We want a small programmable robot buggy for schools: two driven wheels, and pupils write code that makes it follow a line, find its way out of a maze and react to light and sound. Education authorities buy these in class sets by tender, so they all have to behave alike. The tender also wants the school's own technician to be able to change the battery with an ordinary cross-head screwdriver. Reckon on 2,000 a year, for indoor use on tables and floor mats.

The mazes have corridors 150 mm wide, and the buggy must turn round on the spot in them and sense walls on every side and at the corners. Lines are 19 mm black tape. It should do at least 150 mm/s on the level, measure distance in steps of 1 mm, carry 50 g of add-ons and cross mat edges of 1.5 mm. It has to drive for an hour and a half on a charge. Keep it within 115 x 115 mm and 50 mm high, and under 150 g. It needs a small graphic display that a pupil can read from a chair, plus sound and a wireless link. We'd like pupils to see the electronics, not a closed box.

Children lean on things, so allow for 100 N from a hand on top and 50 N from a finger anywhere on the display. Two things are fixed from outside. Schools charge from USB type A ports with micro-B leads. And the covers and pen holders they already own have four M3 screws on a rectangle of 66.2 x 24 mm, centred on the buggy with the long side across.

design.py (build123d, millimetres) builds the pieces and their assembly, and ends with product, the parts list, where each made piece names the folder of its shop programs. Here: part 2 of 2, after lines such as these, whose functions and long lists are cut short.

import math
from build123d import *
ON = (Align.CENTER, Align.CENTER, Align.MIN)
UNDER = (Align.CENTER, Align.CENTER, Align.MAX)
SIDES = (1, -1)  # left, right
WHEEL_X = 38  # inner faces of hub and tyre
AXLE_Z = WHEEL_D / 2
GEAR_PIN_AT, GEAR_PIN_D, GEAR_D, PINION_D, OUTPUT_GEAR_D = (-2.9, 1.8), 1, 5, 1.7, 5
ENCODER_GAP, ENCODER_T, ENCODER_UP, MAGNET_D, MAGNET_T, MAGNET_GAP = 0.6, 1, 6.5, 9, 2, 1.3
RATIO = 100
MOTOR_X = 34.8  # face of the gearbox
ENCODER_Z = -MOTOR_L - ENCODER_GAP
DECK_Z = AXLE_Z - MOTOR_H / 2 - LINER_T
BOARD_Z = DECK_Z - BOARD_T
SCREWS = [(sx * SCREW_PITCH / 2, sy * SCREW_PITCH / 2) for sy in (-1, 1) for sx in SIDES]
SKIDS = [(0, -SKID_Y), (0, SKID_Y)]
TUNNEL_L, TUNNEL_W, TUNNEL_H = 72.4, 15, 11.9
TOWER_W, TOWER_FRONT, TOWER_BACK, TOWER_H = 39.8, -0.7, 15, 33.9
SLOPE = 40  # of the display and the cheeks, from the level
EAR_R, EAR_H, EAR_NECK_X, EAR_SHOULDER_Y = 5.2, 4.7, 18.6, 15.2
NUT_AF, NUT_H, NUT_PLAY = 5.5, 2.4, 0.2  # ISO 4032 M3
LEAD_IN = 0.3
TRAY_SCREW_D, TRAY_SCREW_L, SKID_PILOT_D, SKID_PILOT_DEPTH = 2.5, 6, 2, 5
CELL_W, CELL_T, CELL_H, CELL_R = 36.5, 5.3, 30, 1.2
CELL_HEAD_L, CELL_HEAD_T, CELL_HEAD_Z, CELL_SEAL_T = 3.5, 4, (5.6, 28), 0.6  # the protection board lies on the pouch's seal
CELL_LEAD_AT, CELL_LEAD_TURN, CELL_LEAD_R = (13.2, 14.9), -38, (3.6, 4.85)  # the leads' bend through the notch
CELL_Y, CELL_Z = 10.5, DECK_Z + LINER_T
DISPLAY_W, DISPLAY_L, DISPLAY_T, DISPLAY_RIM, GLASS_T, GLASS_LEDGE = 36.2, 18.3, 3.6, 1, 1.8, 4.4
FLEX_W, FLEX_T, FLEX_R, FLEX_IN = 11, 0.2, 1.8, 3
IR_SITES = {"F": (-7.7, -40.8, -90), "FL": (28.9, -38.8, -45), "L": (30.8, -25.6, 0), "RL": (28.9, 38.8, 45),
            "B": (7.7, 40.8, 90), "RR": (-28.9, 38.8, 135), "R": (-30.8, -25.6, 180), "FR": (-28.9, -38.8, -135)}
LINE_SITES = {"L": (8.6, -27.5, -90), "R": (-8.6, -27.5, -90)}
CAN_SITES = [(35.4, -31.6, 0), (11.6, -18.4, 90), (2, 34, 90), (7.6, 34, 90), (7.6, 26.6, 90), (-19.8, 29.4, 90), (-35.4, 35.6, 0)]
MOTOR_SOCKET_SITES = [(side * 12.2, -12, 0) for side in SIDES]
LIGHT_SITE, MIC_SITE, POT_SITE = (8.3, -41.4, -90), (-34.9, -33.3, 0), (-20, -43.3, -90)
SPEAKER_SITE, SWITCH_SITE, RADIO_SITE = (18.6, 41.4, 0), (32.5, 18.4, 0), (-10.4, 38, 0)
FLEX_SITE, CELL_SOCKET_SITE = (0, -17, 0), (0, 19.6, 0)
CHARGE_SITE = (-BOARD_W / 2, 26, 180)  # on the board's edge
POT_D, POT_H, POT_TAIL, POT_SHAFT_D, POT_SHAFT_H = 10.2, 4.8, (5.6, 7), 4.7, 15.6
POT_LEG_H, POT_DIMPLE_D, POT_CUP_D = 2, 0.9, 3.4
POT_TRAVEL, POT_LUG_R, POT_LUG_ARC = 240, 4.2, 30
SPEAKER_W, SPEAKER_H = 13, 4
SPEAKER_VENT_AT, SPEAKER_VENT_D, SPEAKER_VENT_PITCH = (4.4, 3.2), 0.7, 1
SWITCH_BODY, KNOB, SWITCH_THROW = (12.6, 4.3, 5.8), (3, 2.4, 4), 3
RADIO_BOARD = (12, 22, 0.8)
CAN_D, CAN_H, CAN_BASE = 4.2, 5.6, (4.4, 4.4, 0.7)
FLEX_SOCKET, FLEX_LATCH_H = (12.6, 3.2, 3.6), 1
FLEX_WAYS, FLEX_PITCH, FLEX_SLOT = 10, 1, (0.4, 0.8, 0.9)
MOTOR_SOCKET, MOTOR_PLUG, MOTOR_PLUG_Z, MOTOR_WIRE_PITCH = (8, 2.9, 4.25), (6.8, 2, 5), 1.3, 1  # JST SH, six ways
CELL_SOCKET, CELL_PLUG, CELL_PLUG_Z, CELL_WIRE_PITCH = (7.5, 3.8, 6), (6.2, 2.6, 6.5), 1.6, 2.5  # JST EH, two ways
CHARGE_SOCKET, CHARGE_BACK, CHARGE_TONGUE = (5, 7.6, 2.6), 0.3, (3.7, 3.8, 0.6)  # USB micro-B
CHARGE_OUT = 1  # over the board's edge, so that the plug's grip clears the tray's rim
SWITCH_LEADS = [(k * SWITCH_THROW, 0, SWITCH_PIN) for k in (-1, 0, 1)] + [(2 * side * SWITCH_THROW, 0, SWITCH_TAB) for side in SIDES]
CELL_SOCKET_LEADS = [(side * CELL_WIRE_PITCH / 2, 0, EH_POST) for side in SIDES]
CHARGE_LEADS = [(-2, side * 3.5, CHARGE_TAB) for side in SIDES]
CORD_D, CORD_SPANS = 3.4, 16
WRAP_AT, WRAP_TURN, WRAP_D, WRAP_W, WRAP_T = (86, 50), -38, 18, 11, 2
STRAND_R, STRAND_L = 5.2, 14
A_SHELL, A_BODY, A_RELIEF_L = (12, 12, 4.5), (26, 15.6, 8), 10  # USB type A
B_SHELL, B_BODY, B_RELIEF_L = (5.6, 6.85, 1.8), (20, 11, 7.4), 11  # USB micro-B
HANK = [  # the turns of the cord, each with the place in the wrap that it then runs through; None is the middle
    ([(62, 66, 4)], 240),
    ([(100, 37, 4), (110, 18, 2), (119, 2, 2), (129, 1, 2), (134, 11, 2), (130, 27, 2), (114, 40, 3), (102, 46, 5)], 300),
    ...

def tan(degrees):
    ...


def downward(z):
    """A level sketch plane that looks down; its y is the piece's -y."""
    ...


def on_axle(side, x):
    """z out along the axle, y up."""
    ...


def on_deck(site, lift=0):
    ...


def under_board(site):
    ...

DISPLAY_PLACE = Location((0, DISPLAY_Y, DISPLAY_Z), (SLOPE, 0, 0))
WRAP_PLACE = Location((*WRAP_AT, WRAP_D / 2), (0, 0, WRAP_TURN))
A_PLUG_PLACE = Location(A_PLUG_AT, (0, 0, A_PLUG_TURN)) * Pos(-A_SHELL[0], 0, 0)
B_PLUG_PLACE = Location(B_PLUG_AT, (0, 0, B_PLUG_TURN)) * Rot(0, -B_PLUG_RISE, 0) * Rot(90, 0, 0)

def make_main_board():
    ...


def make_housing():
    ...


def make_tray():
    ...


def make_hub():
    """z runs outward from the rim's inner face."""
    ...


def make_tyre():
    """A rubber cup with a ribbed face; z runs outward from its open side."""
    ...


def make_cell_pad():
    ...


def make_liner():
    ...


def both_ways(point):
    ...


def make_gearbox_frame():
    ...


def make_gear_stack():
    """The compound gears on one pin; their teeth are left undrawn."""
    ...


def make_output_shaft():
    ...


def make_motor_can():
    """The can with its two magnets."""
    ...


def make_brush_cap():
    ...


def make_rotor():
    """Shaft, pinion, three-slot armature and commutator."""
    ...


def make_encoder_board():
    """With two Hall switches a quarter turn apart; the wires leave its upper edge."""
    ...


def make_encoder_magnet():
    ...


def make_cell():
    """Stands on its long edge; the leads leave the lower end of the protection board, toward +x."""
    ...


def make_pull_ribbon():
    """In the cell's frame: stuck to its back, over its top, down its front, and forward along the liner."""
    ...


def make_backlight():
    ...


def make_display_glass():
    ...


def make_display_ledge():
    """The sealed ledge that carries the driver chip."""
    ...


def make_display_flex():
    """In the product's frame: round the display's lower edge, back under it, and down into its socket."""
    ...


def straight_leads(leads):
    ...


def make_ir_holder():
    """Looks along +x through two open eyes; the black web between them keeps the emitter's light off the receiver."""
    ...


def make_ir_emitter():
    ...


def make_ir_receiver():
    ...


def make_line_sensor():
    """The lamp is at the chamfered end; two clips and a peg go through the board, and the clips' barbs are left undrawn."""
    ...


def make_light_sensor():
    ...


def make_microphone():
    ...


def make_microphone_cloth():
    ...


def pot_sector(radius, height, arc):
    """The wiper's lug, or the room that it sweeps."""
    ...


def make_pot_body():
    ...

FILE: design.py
def make_pot_shaft():
    lug = pot_sector(POT_LUG_R, 1, POT_LUG_ARC)
    with BuildPart() as shaft:
        add(lug)
        with Locations((0, 0, 1)):
            Cylinder(POT_SHAFT_D / 2, POT_SHAFT_H - 1, align=ON)
            Cylinder(POT_SHAFT_D / 2 + 0.9, 1, align=ON)
        chamfer(shaft.edges().sort_by(Axis.Z)[-1], 0.3)
        with Locations((0, 0, POT_SHAFT_H)):
            Cylinder(POT_CUP_D / 2, 0.4, align=UNDER, mode=Mode.SUBTRACT)
            Box(0.8, POT_CUP_D - 0.4, 1, align=UNDER, mode=Mode.SUBTRACT)
    return shaft.part


def make_speaker():
    with BuildPart() as speaker:
        with BuildSketch():
            RectangleRounded(SPEAKER_W, SPEAKER_W, 0.6)
        extrude(amount=SPEAKER_H)
        with BuildSketch(Plane.XY.offset(SPEAKER_H)):
            Circle(2.5)
            Rectangle(6, 0.9, mode=Mode.SUBTRACT)
            Rectangle(0.9, 6, mode=Mode.SUBTRACT)
            with Locations(SPEAKER_VENT_AT):
                with PolarLocations(SPEAKER_VENT_PITCH / math.sqrt(3), 3):
                    Circle(SPEAKER_VENT_D / 2)
        extrude(amount=-1.2, mode=Mode.SUBTRACT)
    return speaker.part


def make_switch_body():
    pins = straight_leads(SWITCH_LEADS)
    with BuildPart() as body:
        Box(*SWITCH_BODY, align=ON)
        with Locations((0, 0, SWITCH_BODY[2])):
            Box(KNOB[0] + SWITCH_THROW, KNOB[1] + 0.1, 1, align=UNDER, mode=Mode.SUBTRACT)
        with Locations((0, 0, SWITCH_BODY[2] - 0.5)):
            Box(KNOB[0] + 3 * SWITCH_THROW - 0.4, KNOB[1] + 1.1, 2.05, align=UNDER, mode=Mode.SUBTRACT)
        add(pins)
    return body.part


def make_switch_knob():
    with BuildPart() as knob:
        with Locations((0, 0, SWITCH_BODY[2] - 0.55)):
            Box(KNOB[0] + 2 * SWITCH_THROW - 0.6, KNOB[1] + 1, 2, align=UNDER)
            Box(*KNOB, align=ON)
        chamfer(knob.edges().group_by(Axis.Z)[-1], 0.3)
    return knob.part


def make_radio_board():
    with BuildPart() as board:
        Box(*RADIO_BOARD, align=ON)
    return board.part


def make_radio_chip():
    with BuildPart() as chip:
        with Locations((0, -4, RADIO_BOARD[2])):
            Box(6, 6, 0.9, align=ON)
    return chip.part


def make_radio_antenna():
    """A meander along the module's rear edge."""
    turns, pitch, y0, y1 = 5, 2, RADIO_BOARD[1] / 2 - 3.6, RADIO_BOARD[1] / 2 - 0.6
    with BuildPart() as antenna:
        with BuildSketch(Plane.XY.offset(RADIO_BOARD[2])):
            with Locations((0, (y0 + y1) / 2)):
                Rectangle(turns * pitch + 0.6, y1 - y0)
            for k in range(2 * turns):
                with Locations(((k + 0.5 - turns) * pitch / 2, (y0 + y1) / 2 + (0.6 if k % 2 else -0.6))):
                    Rectangle(0.4, y1 - y0, mode=Mode.SUBTRACT)
        extrude(amount=0.1)
    return antenna.part


def make_capacitor():
    with BuildPart() as can:
        Cylinder(CAN_D / 2, CAN_H, align=ON)
        fillet(can.edges().sort_by(Axis.Z)[-1], 0.4)
        with Locations((0, 0, 1.5)):
            Torus(CAN_D / 2 + 0.1, 0.35, mode=Mode.SUBTRACT)
        Box(*CAN_BASE, align=ON)
    return can.part


def make_flex_socket():
    with BuildPart() as socket:
        Box(*FLEX_SOCKET, align=ON)
        with Locations((0, 0, FLEX_SOCKET[2] + FLEX_LATCH_H - FLEX_IN)):
            Box(FLEX_W + 0.1, FLEX_T, FLEX_IN, align=ON, mode=Mode.SUBTRACT)
        with Locations((0, -FLEX_SOCKET[1] / 2, 0)):
            with GridLocations(FLEX_PITCH, 0, FLEX_WAYS, 1):
                Box(*FLEX_SLOT, align=ON, mode=Mode.SUBTRACT)
    return socket.part


def make_flex_latch():
    with BuildPart() as latch:
        with BuildSketch(Plane.XY.offset(FLEX_SOCKET[2])):
            RectangleRounded(FLEX_SOCKET[0] + 0.4, FLEX_SOCKET[1], 0.4)
            Rectangle(FLEX_W + 0.1, FLEX_T, mode=Mode.SUBTRACT)
        extrude(amount=FLEX_LATCH_H)
    return latch.part


def plug(size, ways, pitch):
    """A crimp housing with its key and its wire holes."""
    with BuildPart() as body:
        Box(*size, align=ON)
        chamfer(body.edges().group_by(Axis.Z)[0], LEAD_IN)
        with Locations((0, -size[1] / 2, 0.5)):
            Box(1, 0.6, size[2] - 0.5, align=ON)
        with Locations((0, 0, size[2])):
            Box(size[0] + 0.8, size[1] + 0.6, 0.8, align=UNDER)
            with GridLocations(pitch, 0, ways, 1):
                Cylinder(0.42 * min(pitch, 1.6), 0.5, align=UNDER, mode=Mode.SUBTRACT)
    return body.part


def socket(size, mate, floor, leads=()):
    """A shrouded header; the plug is a friction fit, keyed by the slot in the front wall."""
    pins = straight_leads(leads) if leads else None
    with BuildPart() as shroud:
        Box(*size, align=ON)
        with Locations((0, 0, floor)):
            Box(mate[0] + 0.1, mate[1] - 0.03, size[2], align=ON, mode=Mode.SUBTRACT)
            with Locations((0, -size[1] / 2, 0)):
                Box(1.2, size[1], size[2], align=ON, mode=Mode.SUBTRACT)
        if pins:
            add(pins)
    return shroud.part


def make_motor_socket():
    return socket(MOTOR_SOCKET, MOTOR_PLUG, MOTOR_PLUG_Z)


def make_motor_plug():
    return plug(MOTOR_PLUG, 6, MOTOR_WIRE_PITCH)


def make_cell_socket():
    return socket(CELL_SOCKET, CELL_PLUG, CELL_PLUG_Z, CELL_SOCKET_LEADS)


def make_cell_plug():
    return plug(CELL_PLUG, 2, CELL_WIRE_PITCH)


def make_charging_socket():
    """Opens along +x; x = 0 at the board's edge."""
    length, _, height = CHARGE_SOCKET
    pins = straight_leads(CHARGE_LEADS)
    with BuildPart() as shell:
        with Locations((CHARGE_OUT, 0, 0)):
            Box(*CHARGE_SOCKET, align=(Align.MAX, Align.CENTER, Align.MIN))
        with BuildSketch(Plane.YZ.offset(CHARGE_OUT)) as mouth:
            with Locations((0, height / 2)):
                Rectangle(B_SHELL[1] + 0.1, B_SHELL[2] + 0.1)
            chamfer(mouth.vertices().group_by(Axis.Y)[0], 0.7)
        extrude(amount=CHARGE_BACK - length, mode=Mode.SUBTRACT)
        with Locations((CHARGE_OUT - length, 0, height / 2 + 0.2)):
            Box(*CHARGE_TONGUE, align=(Align.MIN, Align.CENTER, Align.CENTER))
        add(pins)
    return shell.part


# ---------------------------------------------------------------- screws and nuts

def pan_screw(d, length, head_d, tip_d, tip_l):
    with BuildPart() as screw:
        with BuildSketch(Plane.XZ):
            with BuildLine():
                Polyline((head_d / 2, 1.1), (head_d / 2, 0), (d / 2, 0), (d / 2, tip_l - length), (tip_d / 2, -length), (0, -length), (0, 2.4), (1.6, 2.4))
                RadiusArc((1.6, 2.4), (head_d / 2, 1.1), 1.6)
            make_face()
        revolve(axis=Axis.Z)
        for turn in (0, 90):
            with BuildSketch(downward(2.4)):
                Rectangle(3, 0.8, rotation=turn)
            extrude(amount=1.5, taper=8, mode=Mode.SUBTRACT)
    return screw.part


def make_housing_screw():
    return pan_screw(3, 12, 5.6, 2.3, 0.36)  # ISO 7045 M3 x 12


def make_tray_screw():
    return pan_screw(TRAY_SCREW_D, TRAY_SCREW_L, 5, SKID_PILOT_D, 0.3)  # PT K25 x 6


def make_nut():
    with BuildPart() as nut:
        with BuildSketch(Plane.XZ):
            Polygon((1.5, 0), (NUT_AF / 2, 0), (3.2, 0.3), (3.2, NUT_H - 0.3), (NUT_AF / 2, NUT_H), (1.5, NUT_H), align=None)
        revolve(axis=Axis.Z)
        with BuildSketch():
            RegularPolygon(NUT_AF / 2, 6, major_radius=False)
        extrude(amount=NUT_H, mode=Mode.INTERSECT)
    return nut.part


# ---------------------------------------------------------------- USB lead; each plug points along +x from its shoulder

def overmould(body, relief_l, waist):
    length, width, height = body
    with BuildPart() as mould:
        for x, w, h in ((0, width, height), (-0.3 * length, width, height), (-0.7 * length, waist * width, 0.9 * height), (-length, 0.8 * waist * width, 0.8 * height)):
            with BuildSketch(Plane.YZ.offset(x)):
                RectangleRounded(w, h, 0.3 * h)
        loft()
        with Locations(Plane.YZ.offset(-length)):
            Cylinder(CORD_D / 2 + 0.4, relief_l, align=UNDER)
            with Locations(*[(0, 0, -(k + 0.4) * relief_l / 4) for k in range(4)]):
                Cylinder(CORD_D / 2 + 1.2, relief_l / 7, align=UNDER)
    return mould.part


def make_usb_a_plug():
    return overmould(A_BODY, A_RELIEF_L, 0.9)


def make_micro_plug():
    return overmould(B_BODY, B_RELIEF_L, 0.8)


def make_usb_a_shell():
    length, width, height = A_SHELL
    with BuildPart() as shell:
        with BuildSketch(Plane.YZ):
            RectangleRounded(width, height, 0.4)
        extrude(amount=length)
        with Locations((length, 0, height / 2 - 1.25)):
            Box(17, width - 0.6, 1.9, mode=Mode.SUBTRACT)
        with Locations(*[(length - 6, side * 3, height / 2) for side in SIDES]):
            Box(2, 2.5, 1, mode=Mode.SUBTRACT)
    return shell.part


def make_micro_shell():
    length, width, height = B_SHELL
    with BuildPart() as shell:
        with BuildSketch(Plane.YZ) as section:
            Rectangle(width, height)
            chamfer(section.vertices().group_by(Axis.Y)[0], 0.7)
        extrude(amount=length)
        with Locations((length, 0, 0.2)):
            Box(7, width - 1.8, 0.7, mode=Mode.SUBTRACT)
    return shell.part


def make_usb_cord():
    """In the product's frame: from the micro plug, seven times through the wrap, to the type A plug."""
    def behind(place, x):
        return (place * Pos(-x, 0, 0)).position

    b_end, a_end = B_BODY[0] + B_RELIEF_L, A_BODY[0] + A_RELIEF_L
    points = [behind(B_PLUG_PLACE, b_end), behind(B_PLUG_PLACE, b_end + 4)]
    for k, (turn, place) in enumerate(HANK):
        strand = WRAP_PLACE if place is None else WRAP_PLACE * Rot(place, 0, 0) * Pos(0, STRAND_R, 0)
        points += [*map(Vector, turn), *(behind(strand, (-1) ** k * x) for x in (STRAND_L / 2, 0, -STRAND_L / 2))]
    points += [behind(A_PLUG_PLACE, a_end + 4), behind(A_PLUG_PLACE, a_end)]
    ends = [(points[1] - points[0]).normalized(), (points[-1] - points[-2]).normalized()]
    with BuildPart() as cord:
        with BuildLine() as path:
            Spline(*points, tangents=ends, tangent_scalars=(1, 1))
        with BuildSketch(Plane(origin=points[0], z_dir=ends[0])):
            Circle(CORD_D / 2)
        sweep(path=Wire([path.edge().trim(k / CORD_SPANS, (k + 1) / CORD_SPANS) for k in range(CORD_SPANS)]))
    return cord.part


def make_cord_wrap():
    with BuildPart() as wrap:
        with BuildSketch(Plane.YZ):
            Circle(WRAP_D / 2)
            Circle(WRAP_D / 2 - WRAP_T, mode=Mode.SUBTRACT)
        extrude(amount=WRAP_W / 2, both=True)
        fillet(wrap.edges().filter_by(GeomType.CIRCLE).group_by(SortBy.RADIUS)[-1], 0.6)
    return wrap.part


if __name__ == "__main__":
    hub, tyre = make_hub(), make_tyre()
    frame, gears, shaft, rotor = make_gearbox_frame(), make_gear_stack(), make_output_shaft(), make_rotor()
    can, brush_cap, encoder, magnet = make_motor_can(), make_brush_cap(), make_encoder_board(), make_encoder_magnet()
    holder, emitter, receiver, line_sensor = make_ir_holder(), make_ir_emitter(), make_ir_receiver(), make_line_sensor()
    capacitor, motor_socket, motor_plug = make_capacitor(), make_motor_socket(), make_motor_plug()
    housing_screw, tray_screw, nut = make_housing_screw(), make_tray_screw(), make_nut()
    motors = [on_axle(side, MOTOR_X) for side in SIDES]
    wheels = [on_axle(side, WHEEL_X) for side in SIDES]

    assembly = Compound(children=[
        Location((0, 0, BOARD_Z)) * make_main_board(),  # Main board-1
        Location((0, 0, BOARD_Z)) * make_tray(),  # Tray-1
        Location((0, 0, DECK_Z)) * make_housing(),  # Housing-1
        *[place * hub for place in wheels],  # Hub
        *[place * tyre for place in wheels],  # Tyre
        *[place * frame for place in motors],  # Gearbox frame
        *[place * Pos(*pin) * gears for place in motors for pin in both_ways(GEAR_PIN_AT)],  # Gear stack
        *[place * shaft for place in motors],  # Output shaft
        *[place * can for place in motors],  # Motor can
        *[place * brush_cap for place in motors],  # Brush cap
        *[place * rotor for place in motors],  # Rotor
        *[place * encoder for place in motors],  # Encoder board
        *[place * magnet for place in motors],  # Encoder magnet
        Location((0, 0, DECK_Z)) * make_liner(),  # Liner-1
        Location((0, CELL_Y, CELL_Z)) * make_cell(),  # Cell-1
        Location((0, CELL_Y, CELL_Z + CELL_H)) * make_cell_pad(),  # Cell pad-1
        Location((0, CELL_Y, CELL_Z)) * make_pull_ribbon(),  # Pull ribbon-1
        DISPLAY_PLACE * make_backlight(),  # Backlight-1
        DISPLAY_PLACE * make_display_glass(),  # Display glass-1
        DISPLAY_PLACE * make_display_ledge(),  # Display ledge-1
        Location() * make_display_flex(),  # Display flex-1
        *[on_deck(site) * holder for site in IR_SITES.values()],  # IR holder
        *[on_deck(site) * emitter for site in IR_SITES.values()],  # IR emitter
        *[on_deck(site) * receiver for site in IR_SITES.values()],  # IR receiver
        *[under_board(site) * line_sensor for site in LINE_SITES.values()],  # Line sensor
        on_deck(LIGHT_SITE) * make_light_sensor(),  # Light sensor-1
        on_deck(MIC_SITE) * make_microphone(),  # Microphone-1
        on_deck(MIC_SITE) * make_microphone_cloth(),  # Microphone cloth-1
        on_deck(POT_SITE) * make_pot_body(),  # Pot body-1
        on_deck(POT_SITE) * make_pot_shaft(),  # Pot shaft-1
        on_deck(SPEAKER_SITE) * make_speaker(),  # Speaker-1
        on_deck(SWITCH_SITE) * make_switch_body(),  # Switch body-1
        on_deck(SWITCH_SITE) * Pos(-SWITCH_THROW / 2, 0) * make_switch_knob(),  # Switch knob-1
        on_deck(RADIO_SITE) * make_radio_board(),  # Radio board-1
        on_deck(RADIO_SITE) * make_radio_chip(),  # Radio chip-1
        on_deck(RADIO_SITE) * make_radio_antenna(),  # Radio antenna-1
        *[on_deck(site) * capacitor for site in CAN_SITES],  # Capacitor
        on_deck(FLEX_SITE) * make_flex_socket(),  # Flex socket-1
        on_deck(FLEX_SITE) * make_flex_latch(),  # Flex latch-1
        *[on_deck(site) * motor_socket for site in MOTOR_SOCKET_SITES],  # Motor socket
        *[on_deck(site, MOTOR_PLUG_Z) * motor_plug for site in MOTOR_SOCKET_SITES],  # Motor plug
        on_deck(CELL_SOCKET_SITE) * make_cell_socket(),  # Cell socket-1
        on_deck(CELL_SOCKET_SITE, CELL_PLUG_Z) * make_cell_plug(),  # Cell plug-1
        on_deck(CHARGE_SITE) * make_charging_socket(),  # Charging socket-1
        *[under_board((x, y, 0)) * housing_screw for x, y in SCREWS],  # Housing screw
        *[on_deck((x, y, 0), EAR_H - NUT_H) * nut for x, y in SCREWS],  # Nut
        *[on_deck((x, y, 0)) * tray_screw for x, y in SKIDS],  # Tray screw
        Location() * make_usb_cord(),  # USB cord-1
        A_PLUG_PLACE * make_usb_a_plug(),  # USB A plug-1
        A_PLUG_PLACE * make_usb_a_shell(),  # USB A shell-1
        B_PLUG_PLACE * make_micro_plug(),  # Micro plug-1
        B_PLUG_PLACE * make_micro_shell(),  # Micro shell-1
        WRAP_PLACE * make_cord_wrap(),  # Cord wrap-1
    ])

    def copies(name, count):
        return [f"{name}-{k + 1}" for k in range(count)]

    def unit(bought, **parts):
        """The pieces of one bought unit: name=(finish, material, grams)."""
        return {name.replace("_", " "): {"bought": bought, "finish": finish, "material": material, "grams": grams} for name, (finish, material, grams) in parts.items()}

    def gearmotor(k):
        return [f"{name}-{k}" for name in ("Gearbox frame", "Output shaft", "Motor can", "Brush cap", "Rotor", "Encoder board", "Encoder magnet")] + [f"Gear stack-{2 * k - 1}", f"Gear stack-{2 * k}"]

    def motor_wire(side, k, colour):
        """From way k of the plug, counted along +x on both sides, up under the display, and down to the upper edge of the encoder board."""
        x, y, _ = MOTOR_SOCKET_SITES[side < 0]
        step = side * (k - 2.5)
        plug_x, board_x = abs(x) + step * MOTOR_WIRE_PITCH, MOTOR_X + ENCODER_Z - ENCODER_T / 2
        top = DECK_Z + MOTOR_PLUG_Z + MOTOR_PLUG[2]
        return {"d": 0.8, "finish": colour + " plastic", "through": [
            ["chassis", [side * plug_x, y, top], [0, 0, 1]],
            ["chassis", [side * (board_x + step), y + 1, DECK_Z + TUNNEL_H - 0.2], [-side * 0.3, 0.45, 1]],
            ["chassis", [side * (board_x - 0.5 + step), -5.5 + 0.7 * step, 26.5 + 0.5 * step], [0, 1, 0.1]],
            ["chassis", [side * board_x, 1.4 * step, AXLE_Z + ENCODER_UP], [0, 0, -1]]]}

    def cell_wire(side, rise, colour):
        """Down from the protection board, round through the notch, up behind the tower, and down into the plug."""
        radius, bend = CELL_LEAD_R[side < 0], Location((*CELL_LEAD_AT, CELL_Z + CELL_HEAD_Z[0]), (0, 0, CELL_LEAD_TURN))
        start, lowest, (x, y, z) = (list((bend * Pos(*point)).position) for point in ((radius, 0, 0), (0, 0, -radius), (-radius, 0, 0)))
        plug_x, plug_y = side * CELL_WIRE_PITCH / 2, CELL_SOCKET_SITE[1]
        return {"d": 1.2, "finish": colour + " plastic", "through": [
            ["chassis", start, [0, 0, -1]],
            ["chassis", lowest, list(-bend.x_axis.direction)],
            ["chassis", [x, y, z], [0, 0, 1]],
            ["chassis", [x, y, rise - (x - plug_x) / 2], [0, 0, 1]],
            ["chassis", [(x + plug_x) / 2, y, rise], [-1, 0, 0]],
            ["chassis", [plug_x, y, rise - (x - plug_x) / 2], [0, 0, -1]],
            ["chassis", [plug_x, plug_y, DECK_Z + CELL_PLUG_Z + CELL_PLUG[2]], [0, 0, -1]]]}

    UP, DOWN = [0, 0, 1], [0, 0, -1]
    WHEELS = [("left", 1, 1), ("right", -1, 2)]  # name, side, number of its copies
    DISPLAY = ["Backlight-1", "Display glass-1", "Display ledge-1", "Display flex-1"]
    USB_LEAD = ["USB cord-1", "USB A plug-1", "USB A shell-1", "Micro plug-1", "Micro shell-1", "Cord wrap-1"]
    ON_DECK = [copies("Capacitor", len(CAN_SITES)), copies("Motor socket", 2), ["Flex socket-1", "Flex latch-1"], ["Radio board-1", "Radio chip-1", "Radio antenna-1"],
               ["Speaker-1"], ["Cell socket-1"], ["Charging socket-1"], ["Switch body-1", "Switch knob-1"], ["Light sensor-1"], ["Microphone-1", "Microphone cloth-1"], ["Pot body-1", "Pot shaft-1"],
               *[[f"IR {part}-{k + 1}" for part in ("holder", "emitter", "receiver")] for k in range(len(IR_SITES))]]
    SOLDERED = [*copies("Capacitor", len(CAN_SITES)), *copies("Motor socket", 2), *copies("IR emitter", 8), *copies("IR receiver", 8), *copies("Line sensor", 2),
                "Flex socket-1", "Radio board-1", "Speaker-1", "Cell socket-1", "Charging socket-1", "Switch body-1", "Light sensor-1", "Microphone-1", "Pot body-1"]

    product = {
        "name": "Programmable two-wheel robot buggy",
        "yearly": 2000,
        "pieces": {
            "Main board": {"folder": "main_board", "material": "FR4", "finish": "#1f5c9c plastic"},
            "Tray": {"folder": "tray", "material": "ABS", "finish": "#34323e plastic"},
            "Housing": {"folder": "housing", "material": "ABS", "finish": "#34323e plastic"},
            "Hub": {"folder": "hub", "material": "acetal (POM)", "finish": "#c9cbc4 plastic"},
            "Tyre": {"folder": "tyre", "material": "rubber NR", "finish": "#403e4c rubber"},
            "Cell pad": {"folder": "cell_pad", "material": "foam", "finish": "dark grey foam"},
            "Liner": {"folder": "liner", "material": "PET", "finish": "black plastic"},
            **unit("N20 DC motor 6 V 0.67 A with 100:1 spur gearbox and two-channel Hall encoder",
                   Gearbox_frame=("brass", "brass", 2.2), Gear_stack=("steel", "steel", 0.4), Output_shaft=("steel", "steel", 0.8), Motor_can=("zinc steel", "steel", 3.6),
                   Brush_cap=("black plastic", "PA6", 0.3), Rotor=("copper", "copper", 2), Encoder_board=("#1c6b5a plastic", "FR4", 0.6), Encoder_magnet=("dark grey plastic", "ferrite", 0.5)),
            **unit("lithium polymer cell 503035, 3.7 V 500 mAh 2.5 A, with protection circuit, 36.5 x 30 x 5.3 overall", Cell=("aluminium", "lithium polymer", 11)),
            **unit("polyester ribbon 8 x 0.1, 68 long, self-adhesive on its first 20", Pull_ribbon=("white plastic", "PET", 0.08)),
            **unit("graphic LCD 128 x 32, 3.3 V, with LED backlight and ten-way flex", Backlight=("#dfe3f2 plastic", "acrylic", 2), Display_glass=("#6f8578 plastic", "glass", 1.9),
                   Display_ledge=("#45445a plastic", "glass", 0.6), Display_flex=("#a85a1c plastic", "polyimide", 0.1)),
            **unit("infrared pair 940 nm, 3 mm emitter and phototransistor with a daylight-blocking lens, in a right-angle holder", IR_holder=("#2c2a36 plastic", "PA6", 0.17), IR_emitter=("tin", "epoxy, tinned leads", 0.12),
                   IR_receiver=("tin", "epoxy, tinned leads", 0.1)),
            **unit("reflective sensor TCRT5000", Line_sensor=("black plastic", "PC, tinned leads", 0.4)),
            **unit("ambient light phototransistor, 5 mm flat top", Light_sensor=("#ecebf4 plastic", "epoxy, tinned leads", 0.3)),
            **unit("electret microphone 9.4 x 6.5, 2 V 0.5 mA", Microphone=("aluminium", "aluminium, tinned leads", 0.7), Microphone_cloth=("#4a4658 felt", "felt", 0.01)),
            **unit("trimmer potentiometer 100 k, 10 mm, with shaft", Pot_body=("#2c2a36 plastic", "PBT, tinned leads", 0.7), Pot_shaft=("#3a3848 plastic", "PA6", 0.3)),
            **unit("speaker 13 x 13, 32 ohm 0.3 W, surface mount", Speaker=("#4a4858 plastic", "LCP, tinned pads", 1.1)),
            **unit("slide switch SPDT, 6 V 3 A", Switch_body=("nickel", "steel, tinned leads", 0.8), Switch_knob=("black plastic", "acetal", 0.1)),
            **unit("Bluetooth module 12 x 22, 3.3 V, serial port", Radio_board=("#4f7fbf plastic", "FR4", 0.6), Radio_chip=("black plastic", "epoxy", 0.1), Radio_antenna=("gold", "copper", 0.02)),
            **unit("electrolytic capacitor 47 uF 10 V, surface mount", Capacitor=("aluminium", "aluminium, tinned pads", 0.15)),
            **unit("upright flex socket, ten ways at 1 mm", Flex_socket=("#e6e2da plastic", "LCP, tinned pads", 0.3), Flex_latch=("#45445a plastic", "PA6", 0.05)),
            **unit("JST SH header BM06B, 1 A", Motor_socket=("white plastic", "PA6, tinned pads", 0.15)),
            **unit("JST SH plug SHR-06V, 1 A, crimped to the motor's lead", Motor_plug=("white plastic", "PA6", 0.1)),
            **unit("JST EH header B2B, 3 A", Cell_socket=("white plastic", "PA6, tinned leads", 0.2)),
            **unit("JST EH plug EHR-2, 3 A, crimped to the cell's lead", Cell_plug=("white plastic", "PA6", 0.15)),
            **unit("USB micro-B socket, surface mount, with shell tabs through the board", Charging_socket=("nickel", "steel, tinned leads", 0.3)),
            "Housing screw": {"bought": "ISO7045 M3x12", "finish": "blackened steel"},  # tightened to 0.2 N m; ordered with a nylon locking patch
            "Nut": {"bought": "ISO4032 M3"},
            "Tray screw": {"bought": "thread-forming screw for plastics PT K25 x 6, pan head, blunt end", "finish": "blackened steel", "material": "steel", "grams": 0.45,
                           "threads": [{"male": True, "d": TRAY_SCREW_D, "pitch": -1.12, "from": [0, 0, 0], "to": [0, 0, -TRAY_SCREW_L]}]},
            **unit("USB lead, type A to micro-B, 1 m, with hook-and-loop wrap", USB_cord=("#403e52 plastic", "PVC", 14), USB_A_plug=("#403e52 plastic", "PVC", 4), USB_A_shell=("nickel", "steel", 1.8),
                   Micro_plug=("#403e52 plastic", "PVC", 2), Micro_shell=("nickel", "steel", 0.3), Cord_wrap=("#38364a fabric", "fabric", 0.6)),
        },
        "bodies": {
            "chassis": ["Main board-1"],
            **{f"{name} wheel": [f"Output shaft-{k}", f"Hub-{k}", f"Tyre-{k}"] for name, _, k in WHEELS},
            **{f"{name} rotor": [f"Rotor-{k}", f"Encoder magnet-{k}"] for name, _, k in WHEELS},
            "power knob": ["Switch knob-1"],
            "gain knob": ["Pot shaft-1"],
        },
        "joins": [
            *[[copy, "Main board-1", "solder"] for copy in SOLDERED],
            *[[f"Hub-{k}", f"Output shaft-{k}", "press"] for k in (1, 2)],  # on crush ribs, about 30 N, which the gearbox bears
            *[[f"Tyre-{k}", f"Hub-{k}", "press"] for k in (1, 2)],  # stretched over the bead by hand
            *[[nut, "Housing-1", "press"] for nut in copies("Nut", 4)],  # on crush ribs
            # the plugs are pushed in by hand, and held by their contacts and friction locks
            *[[f"Motor plug-{k}", f"Motor socket-{k}", "press"] for k in (1, 2)],
            ["Cell plug-1", "Cell socket-1", "press"],
            ["Liner-1", "Main board-1", "glue"],  # self-adhesive
            ["Pull ribbon-1", "Cell-1", "glue"],  # self-adhesive on the cell's back
            *[["Cell pad-1", other, "glue"] for other in ("Cell-1", "Pull ribbon-1", "Housing-1")],  # self-adhesive on both faces
            ["Backlight-1", "Housing-1", "glue"],  # acrylic adhesive on the shelf, from cheek to cheek, and on the two rests
        ],
        "joints": [
            *[{"name": f"{name} {part}", "type": "hinge", "on": "chassis", "moves": f"{name} {part}", "at": [side * MOTOR_X, 0, AXLE_Z], "axis": [1, 0, 0]}
              for part in ("wheel", "rotor") for name, side, _ in WHEELS],
            {"name": "power switch", "type": "slide", "on": "chassis", "moves": "power knob", "at": [*SWITCH_SITE[:2], DECK_Z + SWITCH_BODY[2]], "axis": [1, 0, 0],
             "range": [0, SWITCH_THROW], "holds_by": ["Switch knob-1", "Switch body-1"]},  # by the switch's own detent
            {"name": "microphone gain", "type": "hinge", "on": "chassis", "moves": "gain knob", "at": [*POT_SITE[:2], DECK_Z + POT_H], "axis": UP,
             "range": [-POT_TRAVEL / 2, POT_TRAVEL / 2], "holds_by": ["Pot shaft-1", "Pot body-1"]},
        ],
        "stops": [{"joint": "power switch", "at": at, "between": ["Switch knob-1", "Switch body-1"]} for at in (0, SWITCH_THROW)]
        + [{"joint": "microphone gain", "at": way * POT_TRAVEL / 2, "between": ["Pot shaft-1", "Pot body-1"]} for way in (-1, 1)],
        "couples": [{"follows": f"{name} rotor", "drive": f"{name} wheel", "ratio": RATIO, "between": [f"Rotor-{k}", f"Output shaft-{k}"], "unit": True} for name, _, k in WHEELS],
        # from the cell's 3.7 V, through 2.2 ohm of bridge and shunt into the 9 ohm winding: 125 rpm free (200 mm/s), 0.33 A and 45 mN m at stall
        "drives": [{"joint": f"{name} wheel", "by": [f"Motor can-{k}", f"Rotor-{k}"], "rated": 0.015, "peak": 0.045, "speed": 750, "brake": False} for name, _, k in WHEELS],

        "rolls": {"along": [0, -1, 0], "wheels": [[f"{name} wheel", f"Tyre-{k}"] for name, _, k in WHEELS]},
        "beside": USB_LEAD,
        # Rails: VBUS, 5 V 0.5 A from the micro USB socket, feeds the TP4056 charger (0.25 A into the cell) and, by a diode, VLOGIC.
        #     A USBLC6-2 array behind the socket clamps it and both data lines.
        #   VBAT, 3.7 V 2.5 A from the protected cell, comes by the red and the black wire to the EH socket, and through a resettable fuse (holds 1.6 A, trips by 2.8 A).
        #   VSW is VBAT behind the slide switch, 2.2 A at most: bridge 0.86 A, servos' converter 1 A, logic's 0.35 A. A 5.6 V zener takes what pushed wheels generate.
        #   VLOGIC, 3.8 V 0.3 A from a TPS63030 buck-boost on VSW, which holds it down to 1.8 V in: speaker amplifier and regulator.
        #     With the lead in it is 4.7 V from VBUS and the converter idles, so that the charge ends while the robot is on.
        #   +3V3, 0.2 A (0.3 A in peaks) from the AP2112K: controller, radio, sensors, encoders, display, card.
        #   +5V, 0.6 A from a second TPS63030 on VSW, which limits itself to 1 A in: servo and expansion headers; the controller starts the servos in turn.
        # Each motor (0.33 A at stall, limited to 0.43 A in a reversal) hangs on one bridge of the DRV8833C, by the red and the brown wire of its six-way lead.
        # Each encoder takes 3.3 V by blue and black, and gives channels A and B to the dsPIC by green and white.
        # The display takes supply, backlight and serial data by its flex; all other sensors are soldered to the board.
        # There is no brake, fan or stop button: the slide switch cuts the drives, and reset puts the bridge to sleep.
        "cables": [
            *[motor_wire(side, k, colour) for side in SIDES for k, colour in enumerate(("#3a2a28", "#1f8a78", "#2a5fb0", "white", "black", "#b8203c"))],
            cell_wire(1, 37, "#c8284a"),
            cell_wire(-1, 32, "black"),
        ],
        "order": [
            # the surface-mount parts are reflowed before the leaded ones are soldered, and the display's flex is latched before it is glued down
            {"put": ["Main board-1"]},
            *[{"put": part, "from": UP, "travel": 25} for part in ON_DECK],
            {"put": copies("Line sensor", 2), "from": DOWN, "travel": 15},
            {"put": ["Liner-1"], "from": UP, "travel": 20},
            # each wheel is pressed on while its gearbox can still be backed up; the board's nest cradles the wheels until the housing is on
            *[step for name, side, k in WHEELS for step in (
                {"group": f"{name} wheel", "steps": [{"put": [f"Hub-{k}"]}, {"put": [f"Tyre-{k}"], "from": [side, 0, 0], "travel": 15}]},
                {"group": f"{name} drive", "steps": [{"put": gearmotor(k)}, {"put": [f"@{name} wheel"], "from": [side, 0, 0], "travel": 20}]},
                {"put": [f"@{name} drive"], "from": UP, "travel": 30})],
            {"put": copies("Motor plug", 2), "from": UP, "travel": 25},
            # nuts and cell are fast in the housing before it is lowered over the motors and their leads
            {"group": "padded cell", "steps": [{"put": ["Cell-1"]}, {"put": ["Pull ribbon-1"], "from": UP, "travel": 40}, {"put": ["Cell pad-1"], "from": UP, "travel": 10}]},
            {"group": "tower", "steps": [
                {"put": ["Housing-1"]},
                {"put": copies("Nut", 4), "from": UP, "travel": 40},
                {"put": ["@padded cell"], "from": DOWN, "travel": 40}]},
            {"put": ["@tower"], "from": UP, "travel": 35},
            {"put": copies("Housing screw", 4), "from": DOWN, "travel": 25},
            {"put": ["Cell plug-1"], "from": UP, "travel": 35},
            {"put": DISPLAY, "from": UP, "travel": 35},
            {"put": ["Tray-1"], "from": DOWN, "travel": 20},
            {"put": copies("Tray screw", 2), "from": UP, "travel": 30},
            {"put": USB_LEAD, "from": UP, "travel": 40},
        ],
        "show": [
            {"move": {"power switch": SWITCH_THROW}, "seconds": 0.5},
            {"light": True, "seconds": 0.5},
            {"move": {"roll": 150}, "seconds": 2},
            {"move": {"roll": 60}, "seconds": 1.2},
            {"move": {"roll": 0}, "seconds": 1},
        ],
        "spec": {"grams": 125, "volts": 3.7, "watts": 1.2, "run_hours": 1.5,
                 # a hand that leans on the tower, and a finger on the middle and on a corner of the display
                 "loads": [{"on": "Housing-1", "newtons": 100, "way": DOWN, "at": [0, CELL_Y, DECK_Z + TOWER_H]},
                           *[{"on": "Backlight-1", "newtons": 50, "way": [0, tan(SLOPE), -1], "at": list((DISPLAY_PLACE * Pos(x, y, DISPLAY_T)).position)}
                             for x, y in ((0, DISPLAY_L / 2), (DISPLAY_W / 2 - DISPLAY_RIM, DISPLAY_L - DISPLAY_RIM))]]},
    }
